**Product:** foldable mini camera quadcopter

**Who needs it and why**
- Our buyer is a toy importer that supplies large retail chains and renegotiates prices every year.
- Its customers are beginners and children who want a pocketable flying camera that shows live pictures on a phone.

**Volume and price**
- 500,000 a year.
- Ex-works price at most USD 11 with battery, falling 3% a year.

**Size and mass**
- Folded: within 140 x 95 x 60 mm, with no loose pieces. It opens without tools.
- Flying mass: at most 120 g.

**Flight**
- 3.7 V supply, at most 15 W on average in flight.
- 10 minutes (0.17 h) of hover on a charge.
- Thrust at least 1.25 times the weight on a half-charged battery.
- Control at 80 m in the open.

**Camera**
- The view can be set anywhere from level to straight down.
- Landed on a flat floor, the camera must not touch at any setting.

**Use and environment**
- Indoors and in calm air outdoors, 0 to 40 °C.
- Survives a 1 m drop on a hard floor.
- The battery comes out without tools and charges from 5 V USB. The cable in the box has a micro-B plug with a grip of 10.6 x 8.5 mm.

**Standards**
- EN 71-1 and EN 62115. A jammed rotor must not overheat anything.

**Our shop and suppliers**
- We are a toy and small-electronics maker with a toolroom, presses for plastics and sheet metal, board assembly, printing and packing lines.
- Regular suppliers cover castings, turned and formed metal, rubber, springs, textiles, motors, cells, optics and fasteners.

**Design reasoning**

**What the brief asks of each rotor**

I plan for 107 g, so each rotor hovers on 27 g, or 0.26 N. At 1.25 times the weight it must pull 33 g on a half-charged cell. Ten minutes at 15 W is 2.5 Wh, about what one small lithium cell holds. The rotors must therefore be large and slow.

I choose a diameter of 114 mm. I estimate hover at 5,900 rpm and 2.4 mN m, which is 1.5 W at each shaft. A rotor half as wide needs twice the power for the same lift. That makes 12 W at the four shafts, and about 21 W from the cell at the same motor efficiency, so it loses.

**Folding four large rotors into 95 mm**

Side by side at one height, each flank would carry a second beam of 10.4 mm. The width would grow from 85.6 to about 106 mm. So the arms fold at two heights: the front arms swing back 22.6 mm above the rear ones, which swing forward.

The front arms open by 120° and the rear ones by 125°. Open, the rotor axes stand 184 mm apart in front and 146 mm behind, which leaves 32 mm between the rear discs.

Rigid rotors turned fore and aft would reach 57 mm past the pods' axes at both ends and make the folded craft about 190 mm long. Each rotor therefore has two blades on 2.4 mm posts. They fold along the body, spin flings them straight, and they give way when they strike something.

**A motor that lies down**

Price decides for brushed 7 x 16 mm motors, each switched by one transistor. Such a motor gives 3.7 V / 5,236 rad/s = 0.71 mN m per ampere. Driving the rotor directly would take 2.4 / 0.71 = 3.4 A, and 3.4² x 0.8 ohm = 9 W of heat in each motor. A 4:1 reduction brings hover down to about 1 A.

An upright motor with its shaft and a floor needs at least 21 mm of pod height, against 16.5 mm now. Over two levels that adds 9 mm, to 63.5 mm folded, which is too tall. So the motor lies in the arm, and its 11-tooth pinion drives a 44-tooth crown gear of module 0.3.

At hover the motor needs 23,600 / 50,000 x 3.7 + 1 x 0.8 = 2.55 V, which leaves room to climb. At the 2.5 A limit it gives 1.77 mN m, or 7 mN m at the rotor before losses. I count on 6.

Two bronze bushings sit in one tube of the arm moulding, so a single tool sets both bearings and the mesh. Lift passes from hub to shaft, through the gear's boss to the lower bushing. At 43 g that is 0.42 N. The gears are acetal and run dry.

**Blades that hang and still clear the arm**

The blade root has 0.2 mm of play over 6 mm, so a resting blade hangs by up to 1.9°, or 1.7 mm at the tip. I mould the blade rising by 1.5° to win back 1.4 mm. Polypropylene takes knocks, and the edges are 0.75 mm or thicker so that they fill.

**Arms that stay open**

Each arm turns on a 4.5 mm pivot, half from the piece below and half from the piece above, with one screw joining them. Separate springs or locks would add pieces, so a leaf moulded into shell or deck snaps past bumps on the arm's root. I estimate release at 39 N mm in front and 43 behind, against 6 from the rotor.

The motor leads leave 3.9 mm from the pivot's axis. A swing of 120° moves them by only 8 mm, which a little slack takes up.

**Keeping the camera off the floor**

A tilt servo would cost money and mass, so the user turns the camera by hand and two O-rings hold it. Its lower corner swings 16.6 mm below the axis, which stands at 18.4 mm. The front legs are therefore 31.1 mm long, and two feet under the tail reach the same ground.

**The pack as drawer and charger**

A 700 mAh cell holds 2.6 Wh. It sits in a 70 mm pack that slides into the tail and latches there. Protection, charger and micro-B socket are in the pack. The lid's snap loops are placed clear of the plug's grip.

Two bronze springs meet two brass blades with about 1.3 N each and carry 6.8 A at full thrust. A thermistor on the cell allows charging from 0 to 44 °C.

**Boards and wiring**

The flight board lies above the pack, under the power button. The video board hangs under the floor, where slots cool it. Both aerials are 31 mm wires, a quarter wave at 2.4 GHz.

Each motor has two AWG 28 leads and a keyed plug rated 2.5 A. The supply plug has two 5 A contacts per pole. The controller reads each motor's current, holds it to 2.5 A, and stops all four if one stays there for 0.3 s.

**Tooling for half a million**

Shells, arms, covers, hubs and camera housing are injection-moulded ABS, with walls near 1 mm and about 1° of draft. The side openings in the two body shells run out to the parting line, so neither tool needs a slide. The leg needs one for its screw hole.

Left and right arms are mirror images and need their own tools. Pod covers are symmetrical and serve both sides. Rotor shafts are cold-headed and then ground, and the contacts are stamped. Motors, bushings, cell, camera module, plugs and the 44 tapping screws in three sizes are bought.

**Assembly and repair**

1. Each arm is built complete with motor, leads and shaft. A slit in its root lets the leads in with their plug on.
2. Contact blades, video board and camera go into the lower body. Rear arms, tail floor and belly cover follow from below.
3. Deck, flight board, grille and front arms go in from above, then the remaining plugs and the top shell.
4. The arms are swung open to reach the two front hinge screws. The front blades follow, and the pack slides in last.

One screw frees a pair of blades. Four screws open an arm's motor bay, once the arm is off the body.

**Check against the brief**

- Folded size: met without guards and with the blades tucked in, about 124 x 85.6 x 54.5 mm of the 140 x 95 x 60 allowed, against a nominal 125 x 81 x 53 in the specification. Nothing locks the blades there, and one that swings out passes the 95 mm, so a catch for them must still be worked out.
- Mass: an estimated 107 g without guards, which leaves 13 g of the 120 g for them and the second cut-off. To be weighed with both. The specification's 94 g is not reached.
- Opens without tools or loose pieces: met. The front arms must open first, because their folded legs block the rear ones.
- Supply and power: 3.7 V met. Hover takes an estimated 12.5 W, but full thrust takes about 25 W in bursts, so the average in flight is to be tested.
- Hover time: an estimated 0.85 x 2.6 Wh / 12.5 W = 0.18 h without guards, just above the 0.17 h. The cell allows 2.21 Wh / 0.167 h = 13.2 W, which about 5 g of guards would use up. Heavier ones call for a larger cell, whose mass and room must be worked out. To be tested with them on.
- Thrust: about 37 g a rotor half-charged, 4 x 37 / 107 = 1.38 without guards, against 1.25. With them the craft may weigh at most 4 x 37 / 1.25 = 118 g. To be tested with them.
- Control at 80 m and live pictures on a phone: to be tested.
- Camera range: met, 0 to 90°.
- Camera off the floor: met with about 1.8 mm. Worn or loose hinges could take 1 mm of that.
- Calm air outdoors, 0 to 40 °C and the 1 m drop: to be tested.
- Battery: met. It must come out to charge, which takes over two hours at 0.3 A, and the plug's grip clears the nearest loop by only 0.3 mm. Whether the tolerances of socket and loop leave that gap is to be worked out.
- EN 71-1 and EN 62115: not met, and to be tested. The blades have no guards, and a child's fingers or eyes can meet them. Before release each rotor needs a light guard that folds up smaller than its 114 mm disc, because a rigid one would stand out past the 95 mm. How such a guard folds, and whether four of them fit the folded craft, must still be worked out.
- Jammed rotor: not met, and to be tested. The motor cut-off relies on firmware, and below 2.5 A x 0.8 ohm = 2 V a jammed motor never trips it, yet can turn up to 5 W into heat. Before release a second cut-off, in hardware, must keep a jammed motor from overheating at any throttle. A plain fuse can't: it must pass the 1.6 A of full throttle, which already puts 1.6² x 0.8 ohm = 2 W into a jammed motor. By what sign the cut-off tells a jam from flight, and at what limit, must still be worked out and tried. The model still lacks both this cut-off and the rotor guards.
- 500,000 a year: the processes suit it. Line capacity is to be tested.
- Price: not costed. Before release it must be, against USD 11 and the yearly fall of 3%. Brushed motors, hand-set hinges and camera, slide-free body tools and shared pod covers serve it.

Three more weak spots remain. A resting blade clears its arm by about 1 mm, so a looser root could let it touch: the moulds must hold its play to 0.2 mm. The gear mesh is shallower when the rotor sits down on its end play, with a contact ratio of 1.1 against 1.5 in flight, so that play must stay at the drawn 0.1 mm. Folded, all four feet lie under the tail, so the craft settles on its belly, or on the camera if that is still turned down; the leaflet must say to level it first.

design.py (build123d, millimetres) builds the pieces and their assembly, and ends with product, the parts list, where each made piece names the folder of its shop programs. Its other words: bodies: what moves as one, the first standing still; joins: how the copies of a body hold; joints: a tree, each at 0 in the pose drawn; flexible: thin and springy; stops: copies that meet at the end of a range; couples: gears, screws, belts and cables; followers: pushed along until they touch; cables: drawn only; order: each copy with the way it comes from, and how far; show: about six seconds of the product at work; bends: pressed aside as the other moves; limbs: a latch, tab or flap that bends as part of its piece; yearly: how many are made in a year; spec: the ratings, loads, sizes and flows of such a product; drives: what moves each axis; balances: it walks, flies, swims or balances. Part 1 of 3:

FILE: design.py
"""E88 folding camera quadcopter, drawn folded. The nose points to -y, the craft's left side is +x."""

import collections
import functools
import math

from build123d import *


WALL = 1.0
DRAFT = 1.0
PIN_DRAFT = 0.6
SHUT_OFF = 3.0  # draft where steel shuts on steel
LEAD_IN = 0.3
CORNER_R = WALL / 2  # inside corners of the mouldings
CUT = Mode.SUBTRACT

# Tapping screws with their pilot holes, clearance holes and counterbores
Screw = collections.namedtuple("Screw", "d length head_d head_h pilot clear well")
SHORT = Screw(d=1.4, length=4, head_d=2.7, head_h=1.15, pilot=1.15, clear=1.7, well=3)
LONG = SHORT._replace(length=6)
SLIM = Screw(d=1.2, length=8, head_d=2.3, head_h=1, pilot=1, clear=1.4, well=2.45)
BOSS_D, WELL_BOSS_D, WELL_DEPTH = 3.2, 4.8, 1.4

# Levels of the body, over legs and feet that keep the tilted camera off the ground
BELLY_Z, LOUVRE_Z, LUG_Z, TAIL_FLOOR_Z, KEEL_Z = 7.1, 9.5, 10.65, 11.8, 16.5
CHIN_Z, DECK_Z, TRAY_Z, BAND_Z, SEAM_Z, BRIM_Z = 27.2, 30.5, 32.9, 35, 36, 43.9

# Plans: the left half from nose to tail, as x, y and corner radius
SHELL_PLAN = [(0, -59.2, 60), (13.5, -57.8, 4), (24, -46.6, 2.5), (30, -28.5, 8), (30, -19, 2.5), (19.8, -8.5, 2),
              (19.8, 24, 3), (24.9, 33.5, 3), (24.9, 43.9, 3), (15.4, 62.3, 3), (0, 63, 60)]
RIM_PLAN = [(0, -56, 60), (12.9, -54.7, 4), *SHELL_PLAN[2:]]
TRAY_PLAN = [(0, -44, 60), (10, -43.2, 4), (20.5, -39, 2.5), (28.7, -28, 8), (28.7, -19.7, 2.5), (18.9, -9.5, 2),
             (18.9, 24, 3), (24.6, 33.7, 3), (24.6, 43.9, 3), (15.8, 60.2, 3), (0, 60.9, 60)]
KEEL_FRONT, KEEL_SIDE, BELLY_END, TAIL_Y = -22.5, 15.6, 14, 58.4
KEEL_PLAN = [(12.8, KEEL_FRONT, 2), (KEEL_SIDE, -15.5, 3), (KEEL_SIDE, 24, 3), (22.7, 34, 3), (22.7, 44.5, 3), (15.1, TAIL_Y, 1.3)]
KEEL_TOP_PLAN = [(15, -23.5, 2), (18.2, -15.5, 3), (18.2, 24, 3), (23.4, 33.9, 3), (23.4, 44.3, 3), (15.5, 59.3, 1.3)]
CHIN_TOP_PLAN = [(9, -51.6, 1.5), (15, -33, 6), (15.8, -19.5, 1.5)]
CHIN_PLAN = [(8.6, -46.8, 1.5), (12.8, -33, 6), (13.6, -19.5, 1.5)]
# Roof stations: y, half width of the crown, heights of crown, crease and outer edge
ROOF = [(-60, 13, 46.6, 46.2, 43.5), (-43, 12.7, 48.5, 48, 44.4), (-26, 12.3, 49.5, 48.9, 44.8), (-9, 11.8, 49.9, 49.3, 44.6),
        (9, 11.2, 49.6, 49, 43.9), (27, 10.6, 48.6, 48, 42.5), (46, 10, 46.3, 45.7, 38), (65, 9.5, 40.7, 40.1, 33.3)]
ROOF_HALF, ROOF_EDGE_R = 33, 0.7
BOSS_ROOT_Z, ABOVE_ROOF = 48.5, 51.5  # where bosses and ribs start before the roof trims them

# Nose grille and lamps
GRILLE_HALF, GRILLE_WALL, GRILLE_BACK, GRILLE_TONGUE_Y = 23, 1.8, -45.4, -55.6
GRILLE_TOP_PLAN = [(0, -58.7, 60), (13.3, -57.3, 4), (23.8, -46.3, 2.5), (23.8, -36, 2.5)]
GRILLE_FOOT_PLAN = [(0, -56.4, 60), (13, -55.1, 4), (23.8, -46.3, 2.5), (23.8, -36, 2.5)]
CELL_W, CELL_H, CELL_DEPTH, CELL_PITCH, CELL_ROW, CELL_COLUMNS = 2.5, 1.05, 0.7, 2.25, 1.6, 13
LAMP_X, LAMP_Y, LAMP_Z, LAMP_D = 19, -46.5, 39.9, 3
LAMP_BEZEL = [(15, 39.3, 0.5), (16.9, 36.3, 0.5), (21, 36.3, 0.5), (22.7, 37.9, 0.5), (22.1, 43.6, 0.5), (18.4, 43.6, 0.5)]
LAMP_BEZEL_H, LAMP_RECESS = 1.2, 0.7

# Power button and its switch
BUTTON_Y, BUTTON_D, BUTTON_SEAT_Z, BUTTON_TOP_Z, BUTTON_TRAVEL, BUTTON_PLAY = 10, 9, 47.8, 49.6, 0.3, 0.7
BUTTON_FREE = 0.4  # over its flange, so that the shell never holds the switch down
SWITCH_SIDE, SWITCH_H, PLUNGER_D, PLUNGER_H, PLUNGER_GRIP = 6, 3.5, 3.5, 6, 2.3  # the button is pressed on the switch's long stem

# Arms. In an arm's frame the rotor axis is the origin, x runs to the tip and y inboard.
# Step: how far from the hinge the beam steps down to the root tongue. Offset: how far inboard of the beam the hinge lies.
# Leads: at what angle round the hinge the motor's leads leave the tongue. Webs: the angles at which ribs tie the hinge sleeve to the walls.
# Leaf: its detent finger, as height over the tip, near and far face from the nose's centre, and width
# Bump: how far from the hinge the bump stands that holds it open, and how many degrees past the finger it is at the open stop
Station = collections.namedtuple("Station", "x y z length offset step heading swing leads webs bump leaf")
FRONT = Station(x=25.5, y=-26.7, z=31.1, length=80.7, offset=2.5, step=15, heading=87.5, swing=-120, leads=78, webs=(-20, -65, 175, 235), bump=(5.3, 12.5),
                leaf=((0, -0.7, 0.8, 1.5), (2, -0.72, 0.83, 1.8), (10, -0.81, 0.88, 12), (13.5, -0.85, 0.92, 12.2)))
REAR = Station(x=21.5, y=43.5, z=8.5, length=66.5, offset=5.5, step=10, heading=-90.5, swing=125, leads=138, webs=(-45, -85, 175, 235), bump=(5.45, 13.5),
               leaf=((0, -0.7, 0.9, 1.5), (2, -0.72, 1.2, 1.7), (5.5, -0.76, 1.33, 8.1), (8.1, -0.79, 1.36, 8.3), (18.4, -1.5, 1.46, 8.6)))
ARM_HALF, ARM_WALL, ARM_CROWN, ARM_POD_H, ARM_ROOT_H = 5.2, 0.95, 1.2, 12, 14.2
TONGUE_Z0, TONGUE_Z1, STEP_SKEW, ELBOW_AT = 3.7, 11.7, 0.87, 3
DRUM_R, SLEEVE_D, PIVOT_D, PIVOT_PLAY, PIVOT_SPLIT, HINGE_SEAT = 5.6, 6.7, 4.5, 0.15, 5.7, 3.5
POST_D, LEAD_HOLE_R, LEAD_SLIT = 5.7, 3.9, 1
POST_RIB_X, POST_RIB_Y = 24.3, 39  # the rib on the keel ahead of each rear hinge post
WEB_T, WEB_Z, CHANNEL_R = 1.5, 6.15, 0.7
REAR_STOP = [(10.6, 46.5), (14.6, 46.5), (15.75, 48.5), (15.7, 50.4), (16.1, 52.2), (16.8, 53.6), (15.8, 55), (10.6, 55)]  # on the flank of the open elbow
FINGER_ANGLE, FINGER_R, FINGER_NOSE_R, FINGER_RIB_Z = 90, 6.45, 0.65, 45.5  # detent finger
BUMP_D, BUMP_H, BUMP_DRAFT = 2.7, 2, 4  # the bumps lean as the bent finger does, so it bears along their height
FOLDED_BUMP_R, FOLDED_BUMP_LEAD = 4.95, 14.2  # a light click; the finger is stored unbent
# Open, a finger stays bent by 0.25 and presses its arm on the stop. At a friction of 0.3 a front arm lets go at 39 N mm and a rear one at 43,
# against 6 of its rotor's reaction; the fingers then bear 8.5 N, and are strained by 1 and 0.8%.
TOP_VENT_X, TOP_VENT_PITCH, TOP_VENT_D, VENT_Y = -22.5, 7, 2, 2.6
LOWER_VENT_X, LOWER_VENT_PITCH, LOWER_VENT_D = -16, 5, 1.5
COVER_SEAM_X, COVER_SCREW_X, ROOT_SCREW_AT, COVER_HALF = -26.5, -32, 6, 4.05

# Pods
POD_R, POD_SEAM, POD_SHOULDER, POD_H, CAP_R, POD_FLOOR = 8.5, 7, 13.6, 16.5, 7.9, 1.2
POD_LUG_Y, POD_LUG_D, POD_LUG_TOP, POD_SPIGOT_D, POD_SPIGOT = 9.1, 4.4, 10.5, 2.4, 0.6
POD_NOSE = [(2, -6, 1.5), (10.8, -6, 3.5), (10.8, 6, 3.5), (2, 6, 1.5)]
LEG_X, LEG_FOOT_X, LEG_TOP, LEG_FOOT, LEG_WIDE, LEG_NARROW, LEG_KEY_X = 5.2, -0.8, 5.8, 4.4, 7.4, 5.6, 3
LEG_EDGE_R = 0.7
LEG_SEAT, LEG_PILOT = 1.9, 4.7  # the floor under the leg's screw, and its hole

# Drive: 716 motor, pinion and crown gear
MOTOR_D, MOTOR_L, MOTOR_SHAFT_D, MOTOR_SHAFT_L = 7, 16, 0.8, 3.8
MOTOR_X, MOTOR_Z, TOP_SADDLES_X, LOWER_SADDLES_X = -8.6, 6.6, (-12.5, -20.3), (-9.5, -23.3)
MOTOR_PAD_X, MOTOR_PAD_Z, MOTOR_PAD_L, MOTOR_PAD_W, MOTOR_PAD_H = -16.4, 1.7, 10, 3.4, 2  # squeezed by 30%, it presses the motor into the top saddles
MODULE, PRESSURE, PINION_TEETH, GEAR_TEETH, PINION_SHIFT, BACKLASH = 0.3, 20, 11, 44, 0.3, 0.08
PINION_TIP_R, PINION_ROOT_R, PINION_BORE, PINION_GAP, PINION_END = 2.04, 1.36, 0.77, 0.5, 0.8
PINION_L = MOTOR_SHAFT_L - PINION_GAP + PINION_END
GEAR_IN_R, GEAR_OUT_R, GEAR_Z = 6.35, 7.2, 2.1
GEAR_TIP_Z, GEAR_ROOT_Z = MOTOR_Z - 1.46, MOTOR_Z - PINION_TIP_R - 0.08  # contact ratio 1.5 in flight, and 1.1 with the rotor down on its end play
SHAFT_D, SHAFT_TOP, SHAFT_HEAD_D, SHAFT_HEAD_H = 1.95, 17.7, 3, 0.6
GEAR_SEAT_D, HUB_SEAT_D, KNURL_RISE, KNURL_BITE = 2, 1.5, 0.07, 0.09  # the seats before knurling; their crests rise, and bite into the bores, on the diameter
BUSH_BORE, BUSH_D, BUSH_L, BUSH_FLANGE_D, BUSH_FLANGE_H = 2, 3, 2.5, 4, 0.5
TUBE_D, TUBE_Z0, TUBE_Z1 = 4.9, 5.1, 13.7
OIL_FILM, END_PLAY = 0.02, 0.1  # the rotor stands as in flight, lifted against its lower bushing
JOURNAL = (TUBE_Z0 - BUSH_FLANGE_H - OIL_FILM, TUBE_Z1 + BUSH_FLANGE_H + END_PLAY)  # from the gear's boss to the shoulder that the hub is pressed on

# Rotors
HUB_L, HUB_W, HUB_NECK_D, HUB_Z0, HUB_Z1, PLATE_Z0, PLATE_Z1 = 17, 6.6, 4.2, 17.5, 19.2, 21.5, 23.4
HUB_BOSS_D, BLADE_PIVOT_R, BLADE_POST_D, HUB_SCREW_Z = 3.8, 5.2, 2.4, 22.25
BLADE_Z, BLADE_ROOT_D, BLADE_ROOT_H = 20.35, 6, 2.1
BLADE_EDGE = 0.75  # blunt enough to fill
BLADE_CONE = 1.5  # a blade rises from its root by this angle, so that it clears the arm when it hangs on the root's play
# Blade stations: radius, trailing and leading edge, pitch angle, thickness, droop
BLADE = [(1.2, -2.2, 2.2, 0, 1.7, 0), (4.2, -2.3, 2.1, 1, 1.6, 0), (7, -4.2, 2.8, 12, 1.3, -0.4), (9.7, -6.7, 4, 18, 1.1, -0.9),
         (12.5, -7.8, 4.8, 20, 1, -1.2), (19, -7.4, 5, 20, 0.95, -1.3), (28, -6.4, 4.8, 18, 0.9, -1.4), (40, -5, 4.2, 15.5, 0.85, -1.6),
         (52, -3.6, 3.4, 13.5, 0.8, -1.9)]
WIDEST = 4
FRONT_HUB_ANGLE, FRONT_BLADE_FOLDS = 0, (-100, 84)  # left side; the outer blade first
REAR_HUB_ANGLE, REAR_BLADE_FOLDS = 18, (71, -113)

# Camera
TILT_Y, TILT_Z, CAMERA_HALF, CAMERA_R, CAMERA_FACE, CAMERA_EDGE_R = -33.2, 18.4, 8, 6.8, 15.2, 2.2
CAMERA_WALL, BEZEL_H, LENS_D, LENS_L, SENSOR_SIDE, SENSOR_L, LENS_SUNK = 1.2, 1.8, 7, 5, 8, 4, 0.5
CHEEK_X, CHEEK_R, CHEEK_T, CHEEK_BOSS_D, CHEEK_BOSS_H, CHEEK_NECK, CHEEK_STEP = 8.2, 6, 2, 8.6, 4.7, 3, 0.6
CHEEK_SEAT = (KEEL_FRONT - 0.5, KEEL_FRONT + 1.3)  # the wall between its shoulders
TRUNNION_D, RING_CORD, RING_BORE, RING_AT = 4, 1, 5.7, 1.65  # friction ring
RIBBON_HALF, CAMERA_SEAM_WALL = 3.6, 1.05

# Battery pack
PACK_Y0, PACK_Y1, PACK_Z0, PACK_RIM, PACK_HALF, PACK_END_HALF, PACK_END_Y, PACK_CHAMFER = -11, 59, KEEL_Z + WALL, 29.1, 12.1, 13.3, 54.2, 0.6
PACK_FLOOR_Z, LID_T, LATCH_HALF, LATCH_Z, CATCH_Y, CATCH_TOP = PACK_Z0 + 1.1, 1.05, 7.4, 10.8, 52.6, 14.5
TUNNEL_HALF, RAIL_T, RAIL_H, RAIL_END, MOUTH_FLARE = 13.5, 1.1, 2.5, 57, 0.6
LOOPS_Y, LOOP_W, LOOP_BAR_Z, LOOP_BAR_H, LOOP_BITE, LUG_RAMP = (-6.8, 51.2), 5.4, 22.6, 2, 0.4, 2.2  # the lid's four snap loops, clear of a USB micro-B plug's grip, 10.6 wide
BARB_DEPTH, BARB_L, BARB_RAMP, LATCH_GAP = 0.65, 2.4, 30, 0.8
CELL_SIZE, CELL_Y, THERMISTOR_SIZE, THERMISTOR_X = (20, 45, 9), 33, (3.8, 18, 0.5), 6.5
PACK_BOARD_Z, PACK_BOARD_T, PACK_BOARD_Y, PACK_BOARD_HALF, PACK_BOARD_ENDS, USB_Y = 24, 0.8, -1.5, 10.9, (-8, 10), 1.5
CONTACT_X, CONTACT_Z, CONTACT_T, CONTACT_W, CONTACT_SCREW_Y = 4.5, 26.8, 0.6, 4, -15
SPRING_T, SPRING_W, SPRING_Y, SPRING_FOOT, SPRING_BEND_R = 0.3, 2.6, 4.2, 3.5, 0.6
SPRING_LEGS = [(13.5, 11), (-48.5, 2.6)]  # each a bend and the straight after it; the blade presses the crest down by 0.9, with 1.3 N

# Boards and screw places
BOARD_Z, BOARD_T, BOARD_HALF, BOARD_Y0, BOARD_Y1, BOARD_HOLE_D = 35.5, 0.8, 15.5, -28.5, 25, 1.7
BOARD_SCREWS, BOARD_PEGS, BOARD_REST = [(12.8, -7.4), (-12.8, 12)], [(-12.8, -7.4), (12.8, 12)], (11.4, -26.5)
BAROMETER, FOAM_SIDE, FOAM_H = (9, 8.3), 6, 3
VIDEO_Z, VIDEO_SCREWS, VIDEO_RESTS = 12.9, [(9.6, 4), (-9.6, -4)], [(-9.6, 4), (9.6, -9.5)]  # it hangs face down, so its x is the body's -x
VIDEO_PLAN = [(8.6, -19.5, 1), (8.6, -13.2, 0.6), (13.4, -13.2, 1), (13.4, 6.8, 1), (8.8, 6.8, 0.6), (8.8, 12, 1)]
NOSE_SCREW, DECK_SCREWS, TAIL_SCREW_Y, TAB_SCREW_Y = (15.5, -41.5), [(10.5, -13.5), (16.4, 34)], 55.6, 17.3
BELLY_SCREWS, BELLY_BOSS_Z, TAB_Z = [(11.6, 9.6), (11.4, -16)], 12, 12.1
DECK_RIBS_Y = (-7, 11, DECK_SCREWS[1][1], 55)
LOUVRES, LOUVRE_PITCH, LOUVRE_W, FOOT_X = 6, 3.1, 2, 11.4
TAIL_WALL, TROUGH_Z, RUNNER_X = TAIL_FLOOR_Z - LUG_Z, LOUVRE_Z + 1.2, 10.7
BELLY_SLOT_PITCH, BELLY_SEAT_Y, BELLY_SEAT_D = 2.6, -11.8, 10

# Sockets (x, y, turn, ways), solder pads and wires
PLUG_PITCH, SOCKET_END, SOCKET_W, SOCKET_H, PLUG_TOP = 1.25, 1.5, 3.2, 4.2, 5.7  # Molex PicoBlade, for lamps and video board
LAMP_SOCKET, VIDEO_SOCKET = (-12.4, -23.9, -90, 4), (12.4, -23.9, 90, 3)
# Flat sockets, whose leads leave toward their own -y: the pitch, and width, length and height of socket and plug
Flat = collections.namedtuple("Flat", "pitch socket plug")
EZMATE, PICO_LOCK = Flat(1.2, (4.2, 4.5, 1.55), (3.2, 3.9, 1.2)), Flat(2, (12, 7.6, 2), (9.6, 7, 1.4))
MOTOR_SOCKETS = [(12.5, -16.2, 90, 2), (-12.5, -16.2, -90, 2), (12.5, 20.8, 90, 2), (-12.5, 20.8, -90, 2)]
SUPPLY_SOCKET, SUPPLY_PLUG_OUT = (0, -24.1, 0, 4), 2
RADIO_PAD, WIFI_PAD, CELL_PADS, THERMISTOR_PADS = (1.2, 23.4), (-2, 10.2), [(0.9, 6.4), (-8, 6.4)], [(7.4, 7.2), (9.2, 7.2)]
VIDEO_PADS, RIBBON_Y = [(-7.4, -18.2), (-5.9, -18.2), (-4.4, -18.2)], -12
LEAD_D, MOTOR_LEAD_D, SUPPLY_LEAD_D, RIBBON_T, ANTENNA_L = 0.6, 0.7, 1.2, 0.3, 31  # AWG 30, 28 and 22


def slope(degrees):
    return math.tan(math.radians(degrees))


def polar(radius, degrees):
    return radius * math.cos(math.radians(degrees)), radius * math.sin(math.radians(degrees))


def pair(x, y):
    return [(x, y), (-x, y)]


def face_down(places):
    """Where places on a board lie when it is turned over about y."""
    return [(-x, y) for x, y in places]


def whole(half):
    """A symmetric plan from its left half."""
    return [*half, *((-x, y, r) for x, y, r in reversed(half) if x)]


def oblong(x0, x1, y0, y1, r=0):
    return [(x0, y0, r), (x1, y0, r), (x1, y1, r), (x0, y1, r)]


def roomy(corners):
    """A plan whose round corners are large enough to leave a radius inside the wall."""
    return [(x, y, r and max(r, 2 * WALL)) for x, y, r in corners]


def outline_edges(corners, z=0, inset=0):
    """Lines and arcs round corners (x, y, radius), moved in by inset."""
    points = [Vector(c[0], c[1], z) for c in corners]
    if sum(a.cross(b).Z for a, b in zip(points, points[1:] + points[:1])) < 0:
        return outline_edges(corners[::-1], z, inset)
    turns = []
    for k, (point, corner) in enumerate(zip(points, corners)):
        come, go = (point - points[k - 1]).normalized(), (points[(k + 1) % len(points)] - point).normalized()
        half = math.atan2(come.cross(go).Z, come.dot(go)) / 2
        inward = Vector(0, 0, 1).cross(come + go).normalized()
        point += inward * (inset / math.cos(half))
        radius = max(corner[2] - math.copysign(1, half) * inset, 0.2) if corner[2:] and corner[2] else 0
        run = radius * abs(math.tan(half))
        turns.append((point - come * run, point + inward * math.copysign(radius / math.cos(half) - radius, half), point + go * run))
    edges = []
    for (start, middle, end), following in zip(turns, turns[1:] + turns[:1]):
        if (end - start).length > 1e-6:
            edges.append(Edge.make_three_point_arc(start, middle, end))
        if (following[0] - end).length > 1e-6:
            edges.append(Edge.make_line(end, following[0]))
    return edges


def outline(corners, z=0, inset=0, plane=Plane.XY):
    return plane.location * Face(Wire(outline_edges(corners, z, inset)))


class Pad(BasePartObject):
    """An outline extruded from z0 to z1, narrowing by its draft on the way."""

    def __init__(self, corners, z0, z1, draft=DRAFT, inset=0, plane=Plane.XY, mode=Mode.ADD):
        face, rise = outline(corners, 0, inset), Vector(0, 0, abs(z1 - z0))
        solid = Solid.extrude_taper(face, rise, draft) if draft else Solid.extrude(face, rise)
        super().__init__((solid if z1 > z0 else solid.mirror(Plane.XY)).moved(plane.offset(z0).location), mode=mode)


class Boss(BasePartObject):
    """A round boss or core pin of diameter d at z0, narrowing by its draft toward z1, where it may have a lead-in chamfer."""

    def __init__(self, d, z0, z1, draft=PIN_DRAFT, plane=Plane.XY, mode=Mode.ADD, lead=0):
        base, height = plane.offset(z0), abs(z1 - z0)
        base = base if z1 > z0 else base.reverse()
        solid = Solid.make_cone(d / 2, d / 2 - height * slope(draft), height, base) if draft else Solid.make_cylinder(d / 2, height, base)
        if lead:
            solid = solid.chamfer(lead, None, solid.edges().sort_by(Axis(base.origin, base.z_dir))[-1:])
        super().__init__(solid, mode=mode)


class Blend(BasePartObject):
    """A straight loft through outlines with the same number of corners, each given as (corners, z) or (corners, z, inset)."""

    def __init__(self, *levels, mode=Mode.ADD):
        rings = [outline_edges(*level) for level in levels]
        faces = [Face(Wire(rings[0])), Face(Wire(rings[-1]))]
        for low, high in (edges for rings_met in zip(rings, rings[1:]) for edges in zip(*rings_met)):
            flat = low.geom_type == GeomType.LINE and (low % 0).cross(high % 0).length < 1e-9
            faces.append(Face(Wire.make_polygon([low @ 0, low @ 1, high @ 1, high @ 0])) if flat else Face.make_surface_from_curves(low, high))
        super().__init__(Solid(Shell(faces)), mode=mode)


def inside_corners(part, *levels):
    """The edges at which two faces meet in a sharp inside corner; with levels, those that lie on one or start from it."""
    normals = collections.defaultdict(list)
    for face in part.faces():
        for edge in face.edges():
            if not levels or any(abs(end.Z - level) < 0.01 for end in edge.vertices() for level in levels):
                normals[edge].append(face.normal_at(edge @ 0.5))
    return ShapeList(edge for edge, sides in normals.items() if sides[0].cross(sides[-1]).dot(edge % 0.5) < -0.5)


def screw_well(face, seat, mode=CUT, through=2.3, screw=SHORT):
    """A counterbore from below up to the seat of a screw's head, and the hole for its shank."""
    Boss(screw.well + 2 * (seat - face + 1) * slope(PIN_DRAFT), face - 1, seat, mode=mode)
    Boss(screw.clear + 0.05, seat - 0.5, seat + through, mode=mode)


def pilot(mouth, bottom, screw=SHORT):
    """The cored hole in which a screw cuts its thread."""
    Boss(screw.pilot, mouth - math.copysign(0.1, bottom - mouth), bottom, mode=CUT)


def arm_place(station, side):
    """The frame of a folded arm on the left (1) or right (-1)."""
    hinge = Pos(side * station.x, station.y, station.z) * Rot(0, 0, 90 + side * (station.heading - 90))
    return hinge * Pos(station.length, -hand(station, side) * station.offset)


def hand(station, side):
    """1 for the arms that are drawn, -1 for their mirror images."""
    return side if station is FRONT else -side


def at_hinge(station, side, along, across, swung=False):
    """A point of the body's plan, given from a hinge along the arm and inboard; swung: with the arm open."""
    point = Vector(along, across * hand(station, 1)).rotate(Axis.Z, station.heading + station.swing * swung)
    return side * (station.x + point.X), station.y + point.Y


def window_plan(station, side):
    """The opening that an arm swings in, from its folded stop to its open one."""
    half = ARM_HALF - TONGUE_Z1 * slope(DRAFT)
    inner, outer = half - station.offset, -half - station.offset
    folded = [(0, inner), (4.5, inner + 4), (8.7, inner + 2), (10.2, inner), (22, inner), (12, -24)]
    return [*(at_hinge(station, side, *corner) for corner in folded), at_hinge(station, side, 22, outer, True), at_hinge(station, side, 1, outer, True)]


def arm_window(station, side, z0, z1, mode=CUT):
    """Cuts that opening from z0 to z1. At the top of the tongue it has the size of its plan."""
    spread = (station.z + TONGUE_Z1 - z0) * slope(SHUT_OFF) if z1 > z0 else (z0 - z1 + 8) * slope(SHUT_OFF)
    Pad(window_plan(station, side), z0, z1, SHUT_OFF, -spread, mode=mode)
    with Locations(at_hinge(station, side, 0, 0)):
        Boss(2 * station.bump[0] + BUMP_D + 0.3 + 2 * abs(z1 - z0) * slope(SHUT_OFF), z0, z1, SHUT_OFF, mode=mode)


def finger_place(station, side):
    """The frame of a detent finger: at its nose's centre, x away from the hinge."""
    nose = Vector(*at_hinge(station, side, *polar(FINGER_R, FINGER_ANGLE)))
    return Plane(nose, nose - Vector(*at_hinge(station, side, 0, 0)), (0, 0, 1)).location


def upper_hinge(station, side, top, d):
    """The upper half of an arm's pivot, hanging from the shell."""
    split, shoulder = station.z + PIVOT_SPLIT, station.z + TONGUE_Z1 + 0.15
    with Locations(at_hinge(station, side, 0, 0)):
        Boss(d, top, shoulder)
        Boss(PIVOT_D, shoulder, split, lead=LEAD_IN)
        pilot(split, split + LONG.length - 0.4)


def detent_finger(station, side):
    """A leaf that narrows to a round tip, so that it is strained evenly when the arm's bumps push it aside."""
    tip = station.z + TONGUE_Z0 + 0.2
    with Locations(finger_place(station, side)):
        Blend(*((oblong(near, far, -width / 2, width / 2, FINGER_NOSE_R), tip + height) for height, near, far, width in station.leaf))


def open_stop(station, side, along, depth):
    """The plan of a block that the open arm's outer flank meets with its lower edge."""
    flank = TONGUE_Z0 * slope(DRAFT) - ARM_HALF - station.offset
    return [at_hinge(station, side, x, y, True) for x, y, _ in oblong(*along, flank - depth, flank)]


def lower_hinge(station, side, underside):
    """The lower half of an arm's pivot, bored for its screw."""
    split, shoulder = station.z + PIVOT_SPLIT, station.z + TONGUE_Z0 - 0.05
    with Locations(at_hinge(station, side, 0, 0)):
        Boss(SLEEVE_D - 0.3, underside + 0.5, shoulder)
        Boss(PIVOT_D - 2 * (TONGUE_Z1 - TONGUE_Z0) * slope(PIN_DRAFT), shoulder, split, lead=LEAD_IN)
        screw_well(underside, station.z + HINGE_SEAT)


# ---------------------------------------------------------------- body

def roof_section(y, half, crown, crease, edge, inset):
    """A flat crown, a soft crease on each side and two falling facets."""
    fall = (crease - edge) / (ROOF_HALF - half)
    side = [(ROOF_HALF, edge), (half + 1.2, crease - 1.2 * fall), (half, crease), (half - 1.2, crease + 0.12), (half / 3, crown)]
    poles = [(x, y, z - inset) for x, z in side] + [(-x, y, z - inset) for x, z in reversed(side)]
    top = Edge.make_bspline(poles, [0, 0, 0, 20, 22, 27, 33, 39, 44, 46, 66, 66, 66], 2)
    return Face(Wire([top, *Wire.make_polygon([poles[-1], (-ROOF_HALF, y, DECK_Z), (ROOF_HALF, y, DECK_Z), poles[0]], close=False).edges()]))


@functools.cache
def roof(inset=0):
    with BuildPart() as crown:
        loft([roof_section(*station, inset) for station in ROOF])
    return crown.part


@functools.cache
def canopy(inset=0):
    """The top shell's skin, or with an inset the room under it."""
    with BuildPart() as skin:
        add(roof(inset))
        Pad(whole(SHELL_PLAN), SEAM_Z - inset, ABOVE_ROOF, 1.5, inset * (1 - slope(1.5)), mode=Mode.INTERSECT)
        if inset in (0, WALL):
            fillet(skin.faces().sort_by(Axis.Z)[-1].edges(), ROOF_EDGE_R)
    return skin.part


def grille_notch(mode=CUT):
    Pad(oblong(-GRILLE_HALF, GRILLE_HALF, -70, -45.2), SEAM_Z - 1, BRIM_Z, SHUT_OFF, -0.55, mode=mode)


def front_windows(mode=CUT):
    for side in (1, -1):
        arm_window(FRONT, side, SEAM_Z - 1, FRONT.z + TONGUE_Z1 + 0.3, mode)


def button_hole(mode=CUT):
    with Locations((0, BUTTON_Y)):
        Boss(BUTTON_D + BUTTON_PLAY, BUTTON_SEAT_Z - 0.1, ABOVE_ROOF, DRAFT, mode=mode)


def make_top_shell():
    bosses = [(pair(*NOSE_SCREW), BOSS_ROOT_Z, SEAM_Z + 0.5), ([(0, TAIL_SCREW_Y)], BOSS_ROOT_Z - 2, DECK_Z + WELL_DEPTH + WALL)]
    with BuildPart() as uprights:  # detent fingers, screw bosses, and a cross that holds the foam on the barometer
        for side in (1, -1):
            detent_finger(FRONT, side)
        for places, root, end in bosses:
            with Locations(*places):
                Boss(BOSS_D + 0.2, root, end)
        with Locations(BAROMETER), PolarLocations(0, 2, 45, 180):
            Pad(oblong(-3, 3, -0.65, 0.65), ABOVE_ROOF - 1, BOARD_Z + BOARD_T + FOAM_H, PIN_DRAFT)
        add(roof(WALL / 2), mode=Mode.INTERSECT)
    with BuildPart() as seats:  # the pivots and the button's seat
        for side in (1, -1):
            upper_hinge(FRONT, side, BOSS_ROOT_Z, POST_D)
            with Locations(finger_place(FRONT, side)):  # a rib steadies the finger's root
                Pad(oblong(-4.5, 8, -0.6, 0.6), ABOVE_ROOF - 1, FINGER_RIB_Z, PIN_DRAFT)
        with Locations((0, BUTTON_Y)):
            Boss(BUTTON_D + 2.8, ABOVE_ROOF - 1, BUTTON_SEAT_Z, DRAFT)
        add(roof(WALL / 2), mode=Mode.INTERSECT)
    with BuildPart() as stop_ribs:  # they take the open arms, and two ties run from each to its pivot
        flank = -ARM_HALF - FRONT.offset
        for side in (1, -1):
            Pad([at_hinge(FRONT, side, along, across, True) for along, across, _ in oblong(1.5, 10, flank - 1.6, flank + 0.6)], BOSS_ROOT_Z, SEAM_Z, PIN_DRAFT)
            for start, end in ((0.7, 2.6), (3.3, 5.9)):
                tie = [(start - 0.75, -0.5), (start + 0.75, -0.5), (end + 0.75, flank - 1), (end - 0.75, flank - 1)]
                Pad([at_hinge(FRONT, side, along, across, True) for along, across in tie], BOSS_ROOT_Z, FRONT.z + TONGUE_Z1 + 0.3, PIN_DRAFT)
        add(canopy(WALL / 2), mode=Mode.INTERSECT)
    with BuildPart() as shell:
        add(canopy())
        add(canopy(WALL), mode=CUT)
        add(stop_ribs.part)
        fillet(inside_corners(shell.part, SEAM_Z).filter_by_position(Axis.Y, -45, FRONT.y - 8), CORNER_R)
        grille_notch()
        front_windows()
        add(uprights.part)
        fillet(inside_corners(shell.part).filter_by_position(Axis.X, -21, 21), CORNER_R)
        add(seats.part)
        for places, _, end in bosses:
            with Locations(*places):
                pilot(end, end + LONG.length)
        button_hole()
    return shell.part


@functools.cache
def hull(inset=0):
    """The lower body's skin: shoulder tray, keel and chin; with an inset the room in it."""
    rim, keel_top = whole(RIM_PLAN), TRAY_Z + 0.3 + 1.2 * inset
    with BuildPart() as chin:
        Blend((whole(CHIN_PLAN), CHIN_Z + inset, 0.8 * inset), (whole(CHIN_TOP_PLAN), SEAM_Z - 0.4 + inset, 0.8 * inset))
        if not inset:
            Pad(whole(TRAY_PLAN), TRAY_Z, TRAY_Z + WALL, 0)
            fillet(inside_corners(chin.part).filter_by_position(Axis.Z, CHIN_Z, TRAY_Z + 0.1), CORNER_R)
    with BuildPart() as skin:
        Blend((whole(TRAY_PLAN), TRAY_Z + inset, 0.8 * inset), (rim, BAND_Z + 0.85 * inset, 0.05 + 1.05 * inset), (rim, SEAM_Z + inset, inset))
        if inset == WALL:
            fillet(skin.faces().sort_by(Axis.Z)[0].edges(), CORNER_R)
        Blend((whole(KEEL_PLAN), KEEL_Z, inset), (whole(KEEL_TOP_PLAN), keel_top, inset))
        if not inset:
            fillet(inside_corners(skin.part, TRAY_Z).sort_by(Axis.Y), CORNER_R)
        add(chin.part)
        if not inset:
            fillet(inside_corners(skin.part, CHIN_Z).filter_by(Axis.X), CORNER_R)
    return skin.part


REAR_HINGES, REAR_WINDOW_Z, FRONT_WINDOW_Z = pair(REAR.x, REAR.y), REAR.z + TONGUE_Z1 + 0.3, FRONT.z + TONGUE_Z0 - 0.25


def post_cores(mode=CUT):
    with Locations(*REAR_HINGES):
        Boss(POST_D - 2.2, SEAM_Z, REAR_WINDOW_Z + WALL, mode=mode)


def keel_notches(mode=CUT):
    """What opens downward in the keel: rear arm windows, battery mouth, and the ways for camera cheeks and ribbon."""
    for side in (1, -1):
        arm_window(REAR, side, KEEL_Z - 1, REAR_WINDOW_Z, mode)
    mouth = lambda half, y: whole([(half, y, 0), (half, y + 0.6, 0), (half + MOUTH_FLARE, y + 2.2, 0)])  # it leans with the tail's wall
    Blend((mouth(TUNNEL_HALF + 0.2, RAIL_END + 0.1), KEEL_Z - 1), (mouth(TUNNEL_HALF + 0.03, RAIL_END + 0.9), DECK_Z), mode=mode)
    with Locations(*pair(CHEEK_X + CHEEK_T / 2, KEEL_FRONT)):
        Pad(oblong(-CHEEK_T / 2, CHEEK_T / 2, -1.5, 1.5), KEEL_Z - 1, TILT_Z + CHEEK_NECK + 0.1, SHUT_OFF, -0.37, mode=mode)
    Pad(oblong(-RIBBON_HALF, RIBBON_HALF, KEEL_FRONT - 1.5, KEEL_FRONT + 1.5), KEEL_Z - 1, TILT_Z + 2, SHUT_OFF, mode=mode)


def keel_floor():
    """The floor under the pack's nose with its bulkhead, and the bosses for contacts, deck, belly cover and video board"""
    top = KEEL_Z + WALL
    through = top + CORNER_R, KEEL_Z - CORNER_R
    with BuildPart() as floor:
        Pad(oblong(-20, 20, -30, BELLY_END), KEEL_Z, top, 0)
        add(hull(WALL / 2), mode=Mode.INTERSECT)
        Pad(oblong(-8, 8, PACK_Y0 - 1.25, PACK_Y0 - 0.05, CORNER_R), top - 0.3, CONTACT_Z + 1.5, PIN_DRAFT)
        for place, height in (((CONTACT_X, CONTACT_SCREW_Y), CONTACT_Z), (DECK_SCREWS[0], DECK_Z)):
            with Locations(*pair(*place)):
                Boss(BOSS_D + 0.2, KEEL_Z, height)
                pilot(height, height - LONG.length)
        with Locations(*(place for screw in BELLY_SCREWS for place in pair(*screw))):
            Boss(BOSS_D, KEEL_Z + 0.3, BELLY_BOSS_Z)
            pilot(BELLY_BOSS_Z, KEEL_Z - 0.3)
        with Locations(*face_down(VIDEO_SCREWS)):  # the video board hangs under the floor
            Boss(BOSS_D, KEEL_Z + 0.3, VIDEO_Z)
            pilot(VIDEO_Z, KEEL_Z + 0.2)
        with Locations(*face_down(VIDEO_RESTS)):
            Boss(1.6, KEEL_Z + 0.3, VIDEO_Z)
        fillet(inside_corners(floor.part, KEEL_Z, top), CORNER_R)
        with Locations(*pair(CONTACT_X, PACK_Y0)):
            Pad(oblong(-CONTACT_W / 2, CONTACT_W / 2, -2, 1), CONTACT_Z + 2, CONTACT_Z, DRAFT, -0.12, mode=CUT)
        Pad(oblong(-10.8, 10.8, -31, KEEL_FRONT + 5, 2), *through, 0, mode=CUT)
        Pad(oblong(-7.8, 7.8, -7.5, 11, 2), *through, 0, mode=CUT)
    return floor.part


def make_lower_body():
    with BuildPart() as inside:  # ribs that carry the deck and set its rails, and the inner side of the hinge posts
        for y in DECK_RIBS_Y:
            for side in (1, -1):
                Pad(oblong(side * (TUNNEL_HALF + RAIL_T - 0.05), side * 26, y - 0.6, y + 0.6), KEEL_Z, DECK_Z, PIN_DRAFT)
        with Locations(*pair(*DECK_SCREWS[1])):
            Boss(BOSS_D + 0.2, KEEL_Z, DECK_Z)
            pilot(DECK_Z, DECK_Z - LONG.length)
        lead, foot = TUNNEL_HALF + RAIL_T + CORNER_R, DECK_Z - 2 * CORNER_R  # a lead-in for the deck's rails, which clears their radii
        Pad([(-lead, DECK_Z), (CORNER_R * 2 - lead, foot), (lead - CORNER_R * 2, foot), (lead, DECK_Z)], 20, -RAIL_END, 0, plane=Plane.XZ, mode=CUT)
        with Locations(*pair(CHEEK_X + CHEEK_T / 2, 0)):
            Pad(oblong(-1, 1, KEEL_FRONT - 1, CHEEK_SEAT[1]), TILT_Z + CHEEK_NECK, TILT_Z + CHEEK_R, PIN_DRAFT)
        with Locations(*REAR_HINGES):
            Boss(POST_D + 0.1, REAR_WINDOW_Z - 1, TRAY_Z + WALL)
        add(hull(WALL / 2), mode=Mode.INTERSECT)
    with BuildPart() as stop_blocks:  # they take the open front arms, on a thickened floor
        for side in (1, -1):
            Pad(open_stop(FRONT, side, (3, 9), 4), TRAY_Z, SEAM_Z, PIN_DRAFT, -0.02)
            Pad([at_hinge(FRONT, side, along, across, True) for along, across, _ in oblong(-1, 9, -12, -1.9)], TRAY_Z, FRONT_WINDOW_Z, PIN_DRAFT)
        add(hull(0.2), mode=Mode.INTERSECT)
    with BuildPart() as body:
        add(hull())
        with Locations(*REAR_HINGES):
            Boss(POST_D, TRAY_Z + WALL / 2, REAR_WINDOW_Z - 1)
        with Locations(*pair(POST_RIB_X - 1, POST_RIB_Y)):
            Pad(oblong(-1, 1, -0.6, 0.6), TRAY_Z + WALL / 2, REAR_WINDOW_Z - 1, PIN_DRAFT)
        add(hull(WALL), mode=CUT)
        add(keel_floor())
        fillet(inside_corners(body.part, KEEL_Z + WALL, CHIN_Z + WALL), CORNER_R)
        add(inside.part)
        rib_sides = inside_corners(body.part, KEEL_Z).filter_by_position(Axis.Y, BELLY_END, DECK_SCREWS[1][1]).sort_by(Axis.X)
        fillet([rib_sides[0], rib_sides[-1]], CORNER_R)  # where the ribs of the rear deck screws meet the wall at a sharp angle
        keel_notches()
        for side in (1, -1):
            arm_window(FRONT, side, SEAM_Z + 1, FRONT_WINDOW_Z)
            lower_hinge(FRONT, side, TRAY_Z)
            upper_hinge(REAR, side, REAR_WINDOW_Z + 0.5, POST_D - 0.4)
        add(stop_blocks.part)
        post_cores()
        fillet(inside_corners(body.part, REAR_WINDOW_Z + WALL).filter_by(GeomType.CIRCLE), CORNER_R)
        with Locations(*pair(*NOSE_SCREW)):
            Boss(WELL_BOSS_D, TRAY_Z + 0.8, SEAM_Z + 0.5)
            fillet(body.edges(Select.NEW), CORNER_R)
            screw_well(TRAY_Z, SEAM_Z - 0.5)
        with Locations(*pair(18.05, 2), *pair(18.05, 18)):  # tabs that set the top shell on the rim
            Pad(oblong(-0.55, 0.6, -2, 2), TRAY_Z + 0.5, SEAM_Z + 1.5)
        with Locations(*pair(5, -53.3)):  # tabs behind the grille
            Pad(oblong(-0.6, 0.6, -0.6, 1.3), BAND_Z + 0.2, SEAM_Z + 2)
        Pad(oblong(-4, 4, -43, -41.6), CHIN_Z + 0.3, TILT_Z + CAMERA_R, SHUT_OFF)  # the camera's level stop
        with Locations(*pair(*BOARD_REST)):  # posts under the flight board's front sockets
            Boss(2, CHIN_Z + WALL - 0.3, BOARD_Z - 0.1)
    return body.part


def deck_plan():
    share = (DECK_Z - KEEL_Z) / (TRAY_Z + 1.5 - KEEL_Z)
    keel = [(a[0] + share * (b[0] - a[0]), a[1] + share * (b[1] - a[1]), a[2]) for a, b in zip(KEEL_PLAN, KEEL_TOP_PLAN)]
    return whole([(keel[1][0], -17.5, 2.5), *keel[2:]])


def make_deck():
    """Roof of the battery tunnel; it carries the pack's side rails, the flight board and the rear arms' detents"""
    top = DECK_Z + WALL
    through = DECK_Z - CORNER_R - 0.1, top + CORNER_R + 0.1
    with BuildPart() as deck:
        Pad(oblong(-25, 25, -20, 62), DECK_Z, top, 0)
        with Locations((0, REAR.y)), GridLocations(0, 4.6, 1, 2):  # these beams and two along the sides steady the fingers
            Pad(oblong(-16.9, 16.9, -0.6, 0.6), top - 0.3, top + 7, PIN_DRAFT)
        for side in (1, -1):
            Pad(oblong(side * 12.3, side * 13.5, DECK_SCREWS[1][1] - 3, TAIL_SCREW_Y), top - 0.3, top + 3.5, PIN_DRAFT)
            rail = [(0, PACK_Y0), (RAIL_T, PACK_Y0), (RAIL_T, RAIL_END), (MOUTH_FLARE / 2, RAIL_END), (0, RAIL_END - 1.5)]
            Pad([(side * (TUNNEL_HALF + x), y) for x, y in rail], DECK_Z + 0.3, DECK_Z - RAIL_H, PIN_DRAFT)
        with Locations(*BOARD_SCREWS, *BOARD_PEGS):
            Boss(BOSS_D, top - 0.3, BOARD_Z)
        with Locations((0, BUTTON_Y), *pair(14.5, -14.3), *pair(14.5, 22.5)):  # posts that take the finger's push on switch and plugs
            Boss(2, top - 0.3, BOARD_Z - 0.1)
        fillet(inside_corners(deck.part, DECK_Z, top), CORNER_R)
        Pad(deck_plan(), DECK_Z - 10, DECK_Z + 10, 0, WALL + 0.2, mode=Mode.INTERSECT)
        for half, y0, y1 in ((7.5, -12.8, -8.5), (10.8, -5.5, 7.5), (10.8, 13, 39.5), (10.8, 47.5, 52)):
            Pad(oblong(-half, half, y0, y1, 2), *through, 0, mode=CUT)
        for side in (1, -1):
            detent_finger(REAR, side)
            Pad(oblong(side * 17.3, side * 24, REAR.y - 7, REAR.y), *through, 0, mode=CUT)  # the motor's leads pass here
            with Locations(at_hinge(REAR, side, 0, 0)):  # room for the hinge post and the motor's leads
                Boss(2 * LEAD_HOLE_R + 1.7, *through, 0, mode=CUT)
        with Locations(*(place for screw in DECK_SCREWS for place in pair(*screw))):
            Boss(SHORT.clear, *through, 0, mode=CUT)
        with Locations((0, TAIL_SCREW_Y)):
            Boss(WELL_BOSS_D - 0.3, DECK_Z + 0.5, top + WELL_DEPTH)
            screw_well(DECK_Z, DECK_Z + WELL_DEPTH)
        with Locations(*BOARD_SCREWS):
            pilot(BOARD_Z, top - 0.2)
        with Locations(*BOARD_PEGS):
            Boss(BOARD_HOLE_D - 0.2, BOARD_Z, BOARD_Z + 1.5, 2, lead=LEAD_IN)
    return deck.part


TAIL_PLAN = whole([(KEEL_SIDE, BELLY_END + 0.1, 0.6), *KEEL_PLAN[2:]])


def tab_pocket(mode=CUT):
    Pad(oblong(-2.6, 2.6, BELLY_END - 4, TAB_SCREW_Y + 2.6, 2.5), LOUVRE_Z - 1, TAB_Z, DRAFT, -0.05, mode=mode)


def tail_openings():
    """The way for the pack's latch, and the louvres."""
    Pad(oblong(-LATCH_HALF - 0.5, LATCH_HALF + 0.5, CATCH_Y, 62), LOUVRE_Z - 1, CATCH_TOP, PIN_DRAFT, -0.08, mode=CUT)
    for k in range(LOUVRES):
        x, short = (k - (LOUVRES - 1) / 2) * LOUVRE_PITCH, 4 * (k in (0, LOUVRES - 1))
        Pad(oblong(x - LOUVRE_W / 2, x + LOUVRE_W / 2, 22 + short / 2, 50 - short), LOUVRE_Z - 0.1, TROUGH_Z, SHUT_OFF, mode=CUT)


def tail_trough(mode=CUT):
    """Between the rails the floor lies lower, from the front wall to the catch."""
    half, end = RUNNER_X + TAIL_WALL, CATCH_Y + TAIL_WALL / 2
    Pad(oblong(-half, half, BELLY_END + 0.1, end), KEEL_Z + 1, TROUGH_Z, 2, TAIL_WALL - slope(2), mode=mode)


def tail_notches(mode=CUT):
    """The way for the pack's latch above its catch, and one for the WiFi aerial."""
    Pad(oblong(-LATCH_HALF - 0.8, LATCH_HALF + 0.8, CATCH_Y - 2, TAIL_Y + 4), PACK_Z0 + 1, CATCH_TOP, SHUT_OFF, mode=mode)
    Pad(oblong(0.8, 4.5, BELLY_END - 1, BELLY_END + 1.8), KEEL_Z + 1, TAB_Z + WALL, SHUT_OFF, mode=mode)


def make_tail_floor():
    """Closes the tail from below, with louvres, two feet and the lugs under the rear arms"""
    floor, stop_top = TAIL_FLOOR_Z, TAIL_FLOOR_Z + 1.8
    with BuildPart() as tail:
        Pad(TAIL_PLAN, KEEL_Z, LUG_Z, 2)
        Blend((oblong(-11.8, 11.8, BELLY_END + 0.6, CATCH_Y + 1), LOUVRE_Z), (oblong(-14.6, 14.6, BELLY_END + 0.4, CATCH_Y + 3), LUG_Z + 0.1))
        Pad(roomy(TAIL_PLAN), KEEL_Z + 1, floor, 2, TAIL_WALL - slope(2), mode=CUT)
        tail_trough()
        with Locations(*pair(RUNNER_X, 0)):  # the rails that the pack slides on
            Pad(oblong(-0.6, 0.6, BELLY_END + 1, TAIL_Y - 0.5), TROUGH_Z - 0.3, PACK_Z0, PIN_DRAFT)
        Pad(oblong(-RUNNER_X, RUNNER_X, CATCH_Y - 1.1, CATCH_Y), TROUGH_Z - 0.3, CATCH_TOP, PIN_DRAFT)  # the catch, and the walls of the latch's way
        Pad(oblong(-LATCH_HALF - 1.6, LATCH_HALF + 1.6, CATCH_Y - 0.5, TAIL_Y - 0.5), floor - 0.3, CATCH_TOP, PIN_DRAFT)
        Pad(oblong(-3.7, 3.7, BELLY_END + 0.6, TAB_SCREW_Y + 3.7, 0.5), TROUGH_Z - 0.3, TAB_Z + WALL)
        fillet(inside_corners(tail.part, floor, TROUGH_Z), CORNER_R)
        for side in (1, -1):
            Pad([(side * x, y, r) for x, y, r in ((20, 33.2, 0), (28.4, 40, 3), (28.4, 46.5, 3), (18, 52.8, 0))], floor, LUG_Z, SHUT_OFF)
            arm_window(REAR, side, KEEL_Z + 1, floor)
            lower_hinge(REAR, side, LUG_Z)
        with Locations(*pair(FOOT_X, 0)):
            Blend((oblong(-0.9, 0.9, 50.5, 56, 0.5), 0), (oblong(-1.2, 1.2, 44, 57.6, 0.5), LUG_Z + 0.2))
        for side in (1, -1):  # the stops of the open rear arms, on a thickened floor
            Pad([(side * x, y) for x, y in REAR_STOP], floor - 0.3, stop_top, PIN_DRAFT)
            Pad([(side * x, y) for x, y in ((13, 43), (19.3, 44), (23, 46.2), (22.6, 48.5), (17, 53), (13, 53))], floor - 0.3, floor + 0.22)
        fillet(inside_corners(tail.part, stop_top).filter_by(Axis.Y), CORNER_R)
        tail_openings()
        with Locations((0, TAB_SCREW_Y)):
            Boss(BOSS_D, TAB_Z + 0.5, KEEL_Z + 0.5)
            pilot(TAB_Z, KEEL_Z - 0.3)
        tab_pocket()
        tail_notches()
    return tail.part


BELLY_PLAN = whole([*KEEL_PLAN[:2], (KEEL_SIDE, BELLY_END - 0.1, 1.3)])


@functools.cache
def belly(inset=0):
    with BuildPart() as skin:
        Blend((BELLY_PLAN, BELLY_Z + inset, 1.5 + 0.6 * inset), (BELLY_PLAN, BELLY_Z + 1.5 + 0.6 * inset, 0.45 + inset), (BELLY_PLAN, KEEL_Z + inset, 0.95 * inset))
    return skin.part

def belly_notches(mode=CUT):
    with Locations(*pair(CHEEK_X + CHEEK_T / 2, KEEL_FRONT)):
        Pad(oblong(-CHEEK_T / 2, CHEEK_T / 2, -1.5, 1.8), KEEL_Z + 1, TILT_Z - CHEEK_NECK - 0.1, DRAFT, -0.12, mode=mode)
    Pad(oblong(-2.7, 2.7, BELLY_END - 2, BELLY_END + 1), KEEL_Z + 1, TAB_Z, SHUT_OFF, -0.2, mode=mode)


def belly_openings():
    """Louvres, slots, side vents and screw wells."""
    through = BELLY_Z - 0.1, BELLY_Z + WALL
    for k in range(LOUVRES):  # they run up to the round seat from both ends
        x = (k - (LOUVRES - 1) / 2) * BELLY_SLOT_PITCH
        clear = math.sqrt((BELLY_SEAT_D / 2 + 0.4) ** 2 - min(abs(x) - 0.5, BELLY_SEAT_D / 2) ** 2)
        for y0, y1 in ((-20, BELLY_SEAT_Y - clear), (BELLY_SEAT_Y + clear, 9.5)):
            Pad(oblong(x - 0.75, x + 0.75, y0, y1, 0.7), *through, 2, mode=CUT)
    with Locations(*pair(12.1, -3.2)), GridLocations(0, 5, 1, 4):
        Pad(oblong(-0.55, 0.55, -1.6, 1.6, 0.5), *through, 2, mode=CUT)
    with Locations(*pair(KEEL_SIDE, -4.5)), GridLocations(0, 10, 1, 2):
        Pad(oblong(-1.8, 1.8, -2.1, 2.1), BELLY_Z - 0.1, BELLY_Z + 4.3, SHUT_OFF, mode=CUT)
    with Locations(*(place for screw in BELLY_SCREWS for place in pair(*screw))):
        screw_well(BELLY_Z, BELLY_BOSS_Z - WALL)
    with Locations((0, TAB_SCREW_Y)):
        screw_well(LOUVRE_Z, TAB_Z - WALL)


def make_belly_cover():
    """Covers the video board; louvres, slots and the blank seat of a second camera"""
    floor = BELLY_Z + WALL
    with BuildPart() as cover:
        add(belly())
        add(belly(WALL), mode=CUT)
        with Locations(*pair(CHEEK_X + CHEEK_T / 2, 0)):  # seats for the cheeks' shoulders
            Pad(oblong(-1, 1, CHEEK_SEAT[0], KEEL_FRONT + 0.7), TILT_Z - CHEEK_NECK, TILT_Z - CHEEK_R, PIN_DRAFT)
            Pad(oblong(-1, 1, KEEL_FRONT + 0.9, CHEEK_SEAT[1]), BELLY_Z + 2, TILT_Z - CHEEK_NECK, PIN_DRAFT, -0.06)
        belly_notches()
        Pad([(-2.45, BELLY_END - 1.1), (2.45, BELLY_END - 1.1), (2.45, TAB_SCREW_Y + 2.45, 2.4), (-2.45, TAB_SCREW_Y + 2.45, 2.4)], TAB_Z, LOUVRE_Z + 0.1)
        with Locations(*pair(RIBBON_HALF + 1.2, 0)):  # the camera's stops when it looks down
            Pad(oblong(-0.6, 0.6, TILT_Y + CAMERA_R, KEEL_FRONT + 0.8), KEEL_Z, TILT_Z - 5)
        with Locations(*(place for screw in BELLY_SCREWS for place in pair(*screw))):
            Boss(WELL_BOSS_D + 0.2, floor - 0.3, BELLY_BOSS_Z)
        belly_openings()
        with Locations((0, BELLY_SEAT_Y)):
            Boss(BELLY_SEAT_D, BELLY_Z + 0.1, BELLY_Z - 0.3, 10)
            Boss(7, BELLY_Z - 0.4, BELLY_Z - 0.1, 0, mode=CUT)
    return cover.part


def grille_skin(inset=0, z0=SEAM_Z, z1=BRIM_Z - 0.05):
    with BuildPart() as skin:
        Blend((whole(GRILLE_FOOT_PLAN), z0, inset), (whole(GRILLE_TOP_PLAN), z1, inset))
    return skin.part


def grille_front(x, z):
    """How far forward the grille's face lies."""
    share = (z - SEAM_Z) / (BRIM_Z - SEAM_Z)
    plan = [Vector(*foot[:2]) * (1 - share) + Vector(*top[:2]) * share for foot, top in zip(GRILLE_FOOT_PLAN, GRILLE_TOP_PLAN)]
    return min(-a.Y - (b.Y - a.Y) * (abs(x) - a.X) / (b.X - a.X) for a, b in zip(plan, plan[1:3]))


LAMPS = [(x, 0, LAMP_Z) for x in (LAMP_X, -LAMP_X)]


def lamp_seats(mode=CUT):
    with Locations(*LAMPS):
        Boss(LAMP_D + 1.1, 44, 1 - LAMP_Y, DRAFT, Plane.XZ, mode)


def make_grille():
    face, middle = Plane.XZ, (SEAM_Z + BRIM_Z) / 2  # on this plane z counts forward
    cell = [(-CELL_W / 2, 0), (-CELL_W / 4, -CELL_H / 2), (CELL_W / 4, -CELL_H / 2), (CELL_W / 2, 0), (CELL_W / 4, CELL_H / 2), (-CELL_W / 4, CELL_H / 2)]
    cells = [((k - CELL_COLUMNS // 2) * CELL_PITCH, middle + (row - 1.75 + k % 2 / 2) * CELL_ROW) for k in range(CELL_COLUMNS) for row in range(4)]
    bezels = [[(side * x, z, r) for x, z, r in LAMP_BEZEL] for side in (1, -1)]
    with BuildPart() as sockets:
        with Locations(*LAMPS):
            Boss(LAMP_D + 2.1, 55, -LAMP_Y + 1, DRAFT, face)
        add(grille_skin(GRILLE_WALL / 2), mode=Mode.INTERSECT)
    with BuildPart() as rims:
        for bezel in bezels:
            Pad(bezel, -GRILLE_BACK, 58, DRAFT, -0.1, face)
        add(grille_skin(-LAMP_BEZEL_H), mode=Mode.INTERSECT)
    with BuildPart() as recesses:
        for bezel in bezels:
            Pad(bezel, 58, 45, DRAFT, 1, face)
        add(grille_skin(LAMP_RECESS - LAMP_BEZEL_H), mode=CUT)
    with BuildPart() as grille:
        add(grille_skin())
        Pad(oblong(-GRILLE_HALF, GRILLE_HALF, SEAM_Z - 1, BRIM_Z + 1), -GRILLE_BACK, 63, PIN_DRAFT, plane=face, mode=Mode.INTERSECT)
        add(rims.part)
        add(recesses.part, mode=CUT)
        add(grille_skin(GRILLE_WALL, SEAM_Z - 0.1, BRIM_Z + 0.05), mode=CUT)
        Pad(oblong(-8, 8, BRIM_Z - 1.4, BRIM_Z + 0.8), -GRILLE_TONGUE_Y, 1.2 - GRILLE_TONGUE_Y, 0, plane=face)  # a tongue behind the brim
        add(sockets.part)
        with Locations(*LAMPS):
            Boss(LAMP_D + 0.06, 45, 60, 0, face, CUT)
        lamp_seats()
        with Locations(*((x, CELL_DEPTH - grille_front(x, z), z) for x, z in cells)):
            Pad(cell, 0, 2.5, 0, plane=face, mode=CUT)
    return grille.part


def make_button():
    stem_z = BOARD_Z + BOARD_T + SWITCH_H + PLUNGER_H - BUTTON_SEAT_Z
    top = BUTTON_TOP_Z - BUTTON_SEAT_Z
    with BuildPart() as button:
        Boss(BUTTON_D, -BUTTON_FREE, top, DRAFT)
        fillet(button.edges().sort_by(Axis.Z)[-1], 0.4)
        Boss(BUTTON_D + 2.2, -BUTTON_FREE - WALL, -BUTTON_FREE, 0)  # flange, and a sleeve that bottoms on the switch's stem
        Boss(BUTTON_D - 2 * ARM_WALL + 0.2, -BUTTON_FREE - WALL, top - WALL, DRAFT, mode=CUT)
        Boss(PLUNGER_D + 1.8, top - WALL, stem_z - PLUNGER_GRIP)
        Boss(PLUNGER_D - 0.05, stem_z - PLUNGER_GRIP, stem_z, 0, mode=CUT)
        Boss(PLUNGER_D - 0.9, stem_z, top - WALL, mode=CUT)
        chamfer(button.faces().sort_by(Axis.Z)[0].inner_wires()[0].edges(), LEAD_IN)
    return button.part


# ---------------------------------------------------------------- arms

def arm_plan(station, inset=0, tip=-6):
    """Beam, elbow and drum in plan."""
    root, offset = -station.length, station.offset
    reach, toward = math.hypot(ELBOW_AT, offset), math.atan2(-offset, ELBOW_AT)
    way = math.degrees(toward - math.acos((DRUM_R - ARM_HALF) / reach))  # of the flank that touches drum and elbow
    flank = Vector(root, offset) + Vector(*polar(DRUM_R, way))
    back = -math.tan(math.radians(way + 90) / 2) * ARM_HALF
    heel = flank + Vector(*polar(DRUM_R, way - 90))
    crest = Vector(root, offset) + Vector(*polar(DRUM_R * math.sqrt(2), way - 135))
    down = Vector(*polar(1, way + 90))
    neck = crest + down * ((ARM_HALF - crest.Y) / down.Y)
    return [(tip, -ARM_HALF), (tip, ARM_HALF), (neck.X, ARM_HALF, 0.6), (crest.X, crest.Y, DRUM_R), (heel.X, heel.Y, DRUM_R),
            (root + ELBOW_AT - back, -ARM_HALF, ARM_HALF)]


def stepped(profile, mode=Mode.INTERSECT):
    """A side profile drawn across the arm on the slant of its step."""
    extrude(outline(profile, plane=Plane.XZ), 25, dir=(STEP_SKEW, 1, 0), both=True, mode=mode)


def underside(station, rise=0, tip=20):
    """The arm's lower edge from root to tip, seen from the side."""
    step = station.step - station.length + 0.9 * rise
    return [(-station.length - 30, TONGUE_Z0 + rise), (step - 2.4, TONGUE_Z0 + rise), (step, rise), (tip, rise)]


def beam_section(x, height, inset):
    with BuildSketch(Plane.YZ.offset(x)) as section:
        with BuildLine():
            ThreePointArc((-ARM_HALF, height - inset), (0, height + ARM_CROWN - inset), (ARM_HALF, height - inset))
            Polyline((ARM_HALF, height - inset), (14, height - inset - 1), (14, -3), (-14, -3), (-14, height - inset - 1), (-ARM_HALF, height - inset))
        make_face()
    return section.sketch


@functools.cache
def beam(station, inset=0):
    """An arm's beam and root tongue; with an inset the channel in them."""
    root, step = -station.length, station.step - station.length - 1.5 + inset
    rise = (ARM_ROOT_H - ARM_POD_H) / (station.length - station.step)
    with BuildPart() as skin:
        loft([beam_section(x, ARM_POD_H - x * rise, 1.03 * inset) for x in (root - 10, 0)], ruled=True)
        Pad(arm_plan(station), -1, 18, DRAFT, inset - slope(DRAFT), mode=Mode.INTERSECT)
        stepped([*underside(station, -2 * inset), (20, 19), (step + 7.3, 19), (step, TONGUE_Z1 - inset), (root - 30, TONGUE_Z1 - inset)])
    return skin.part
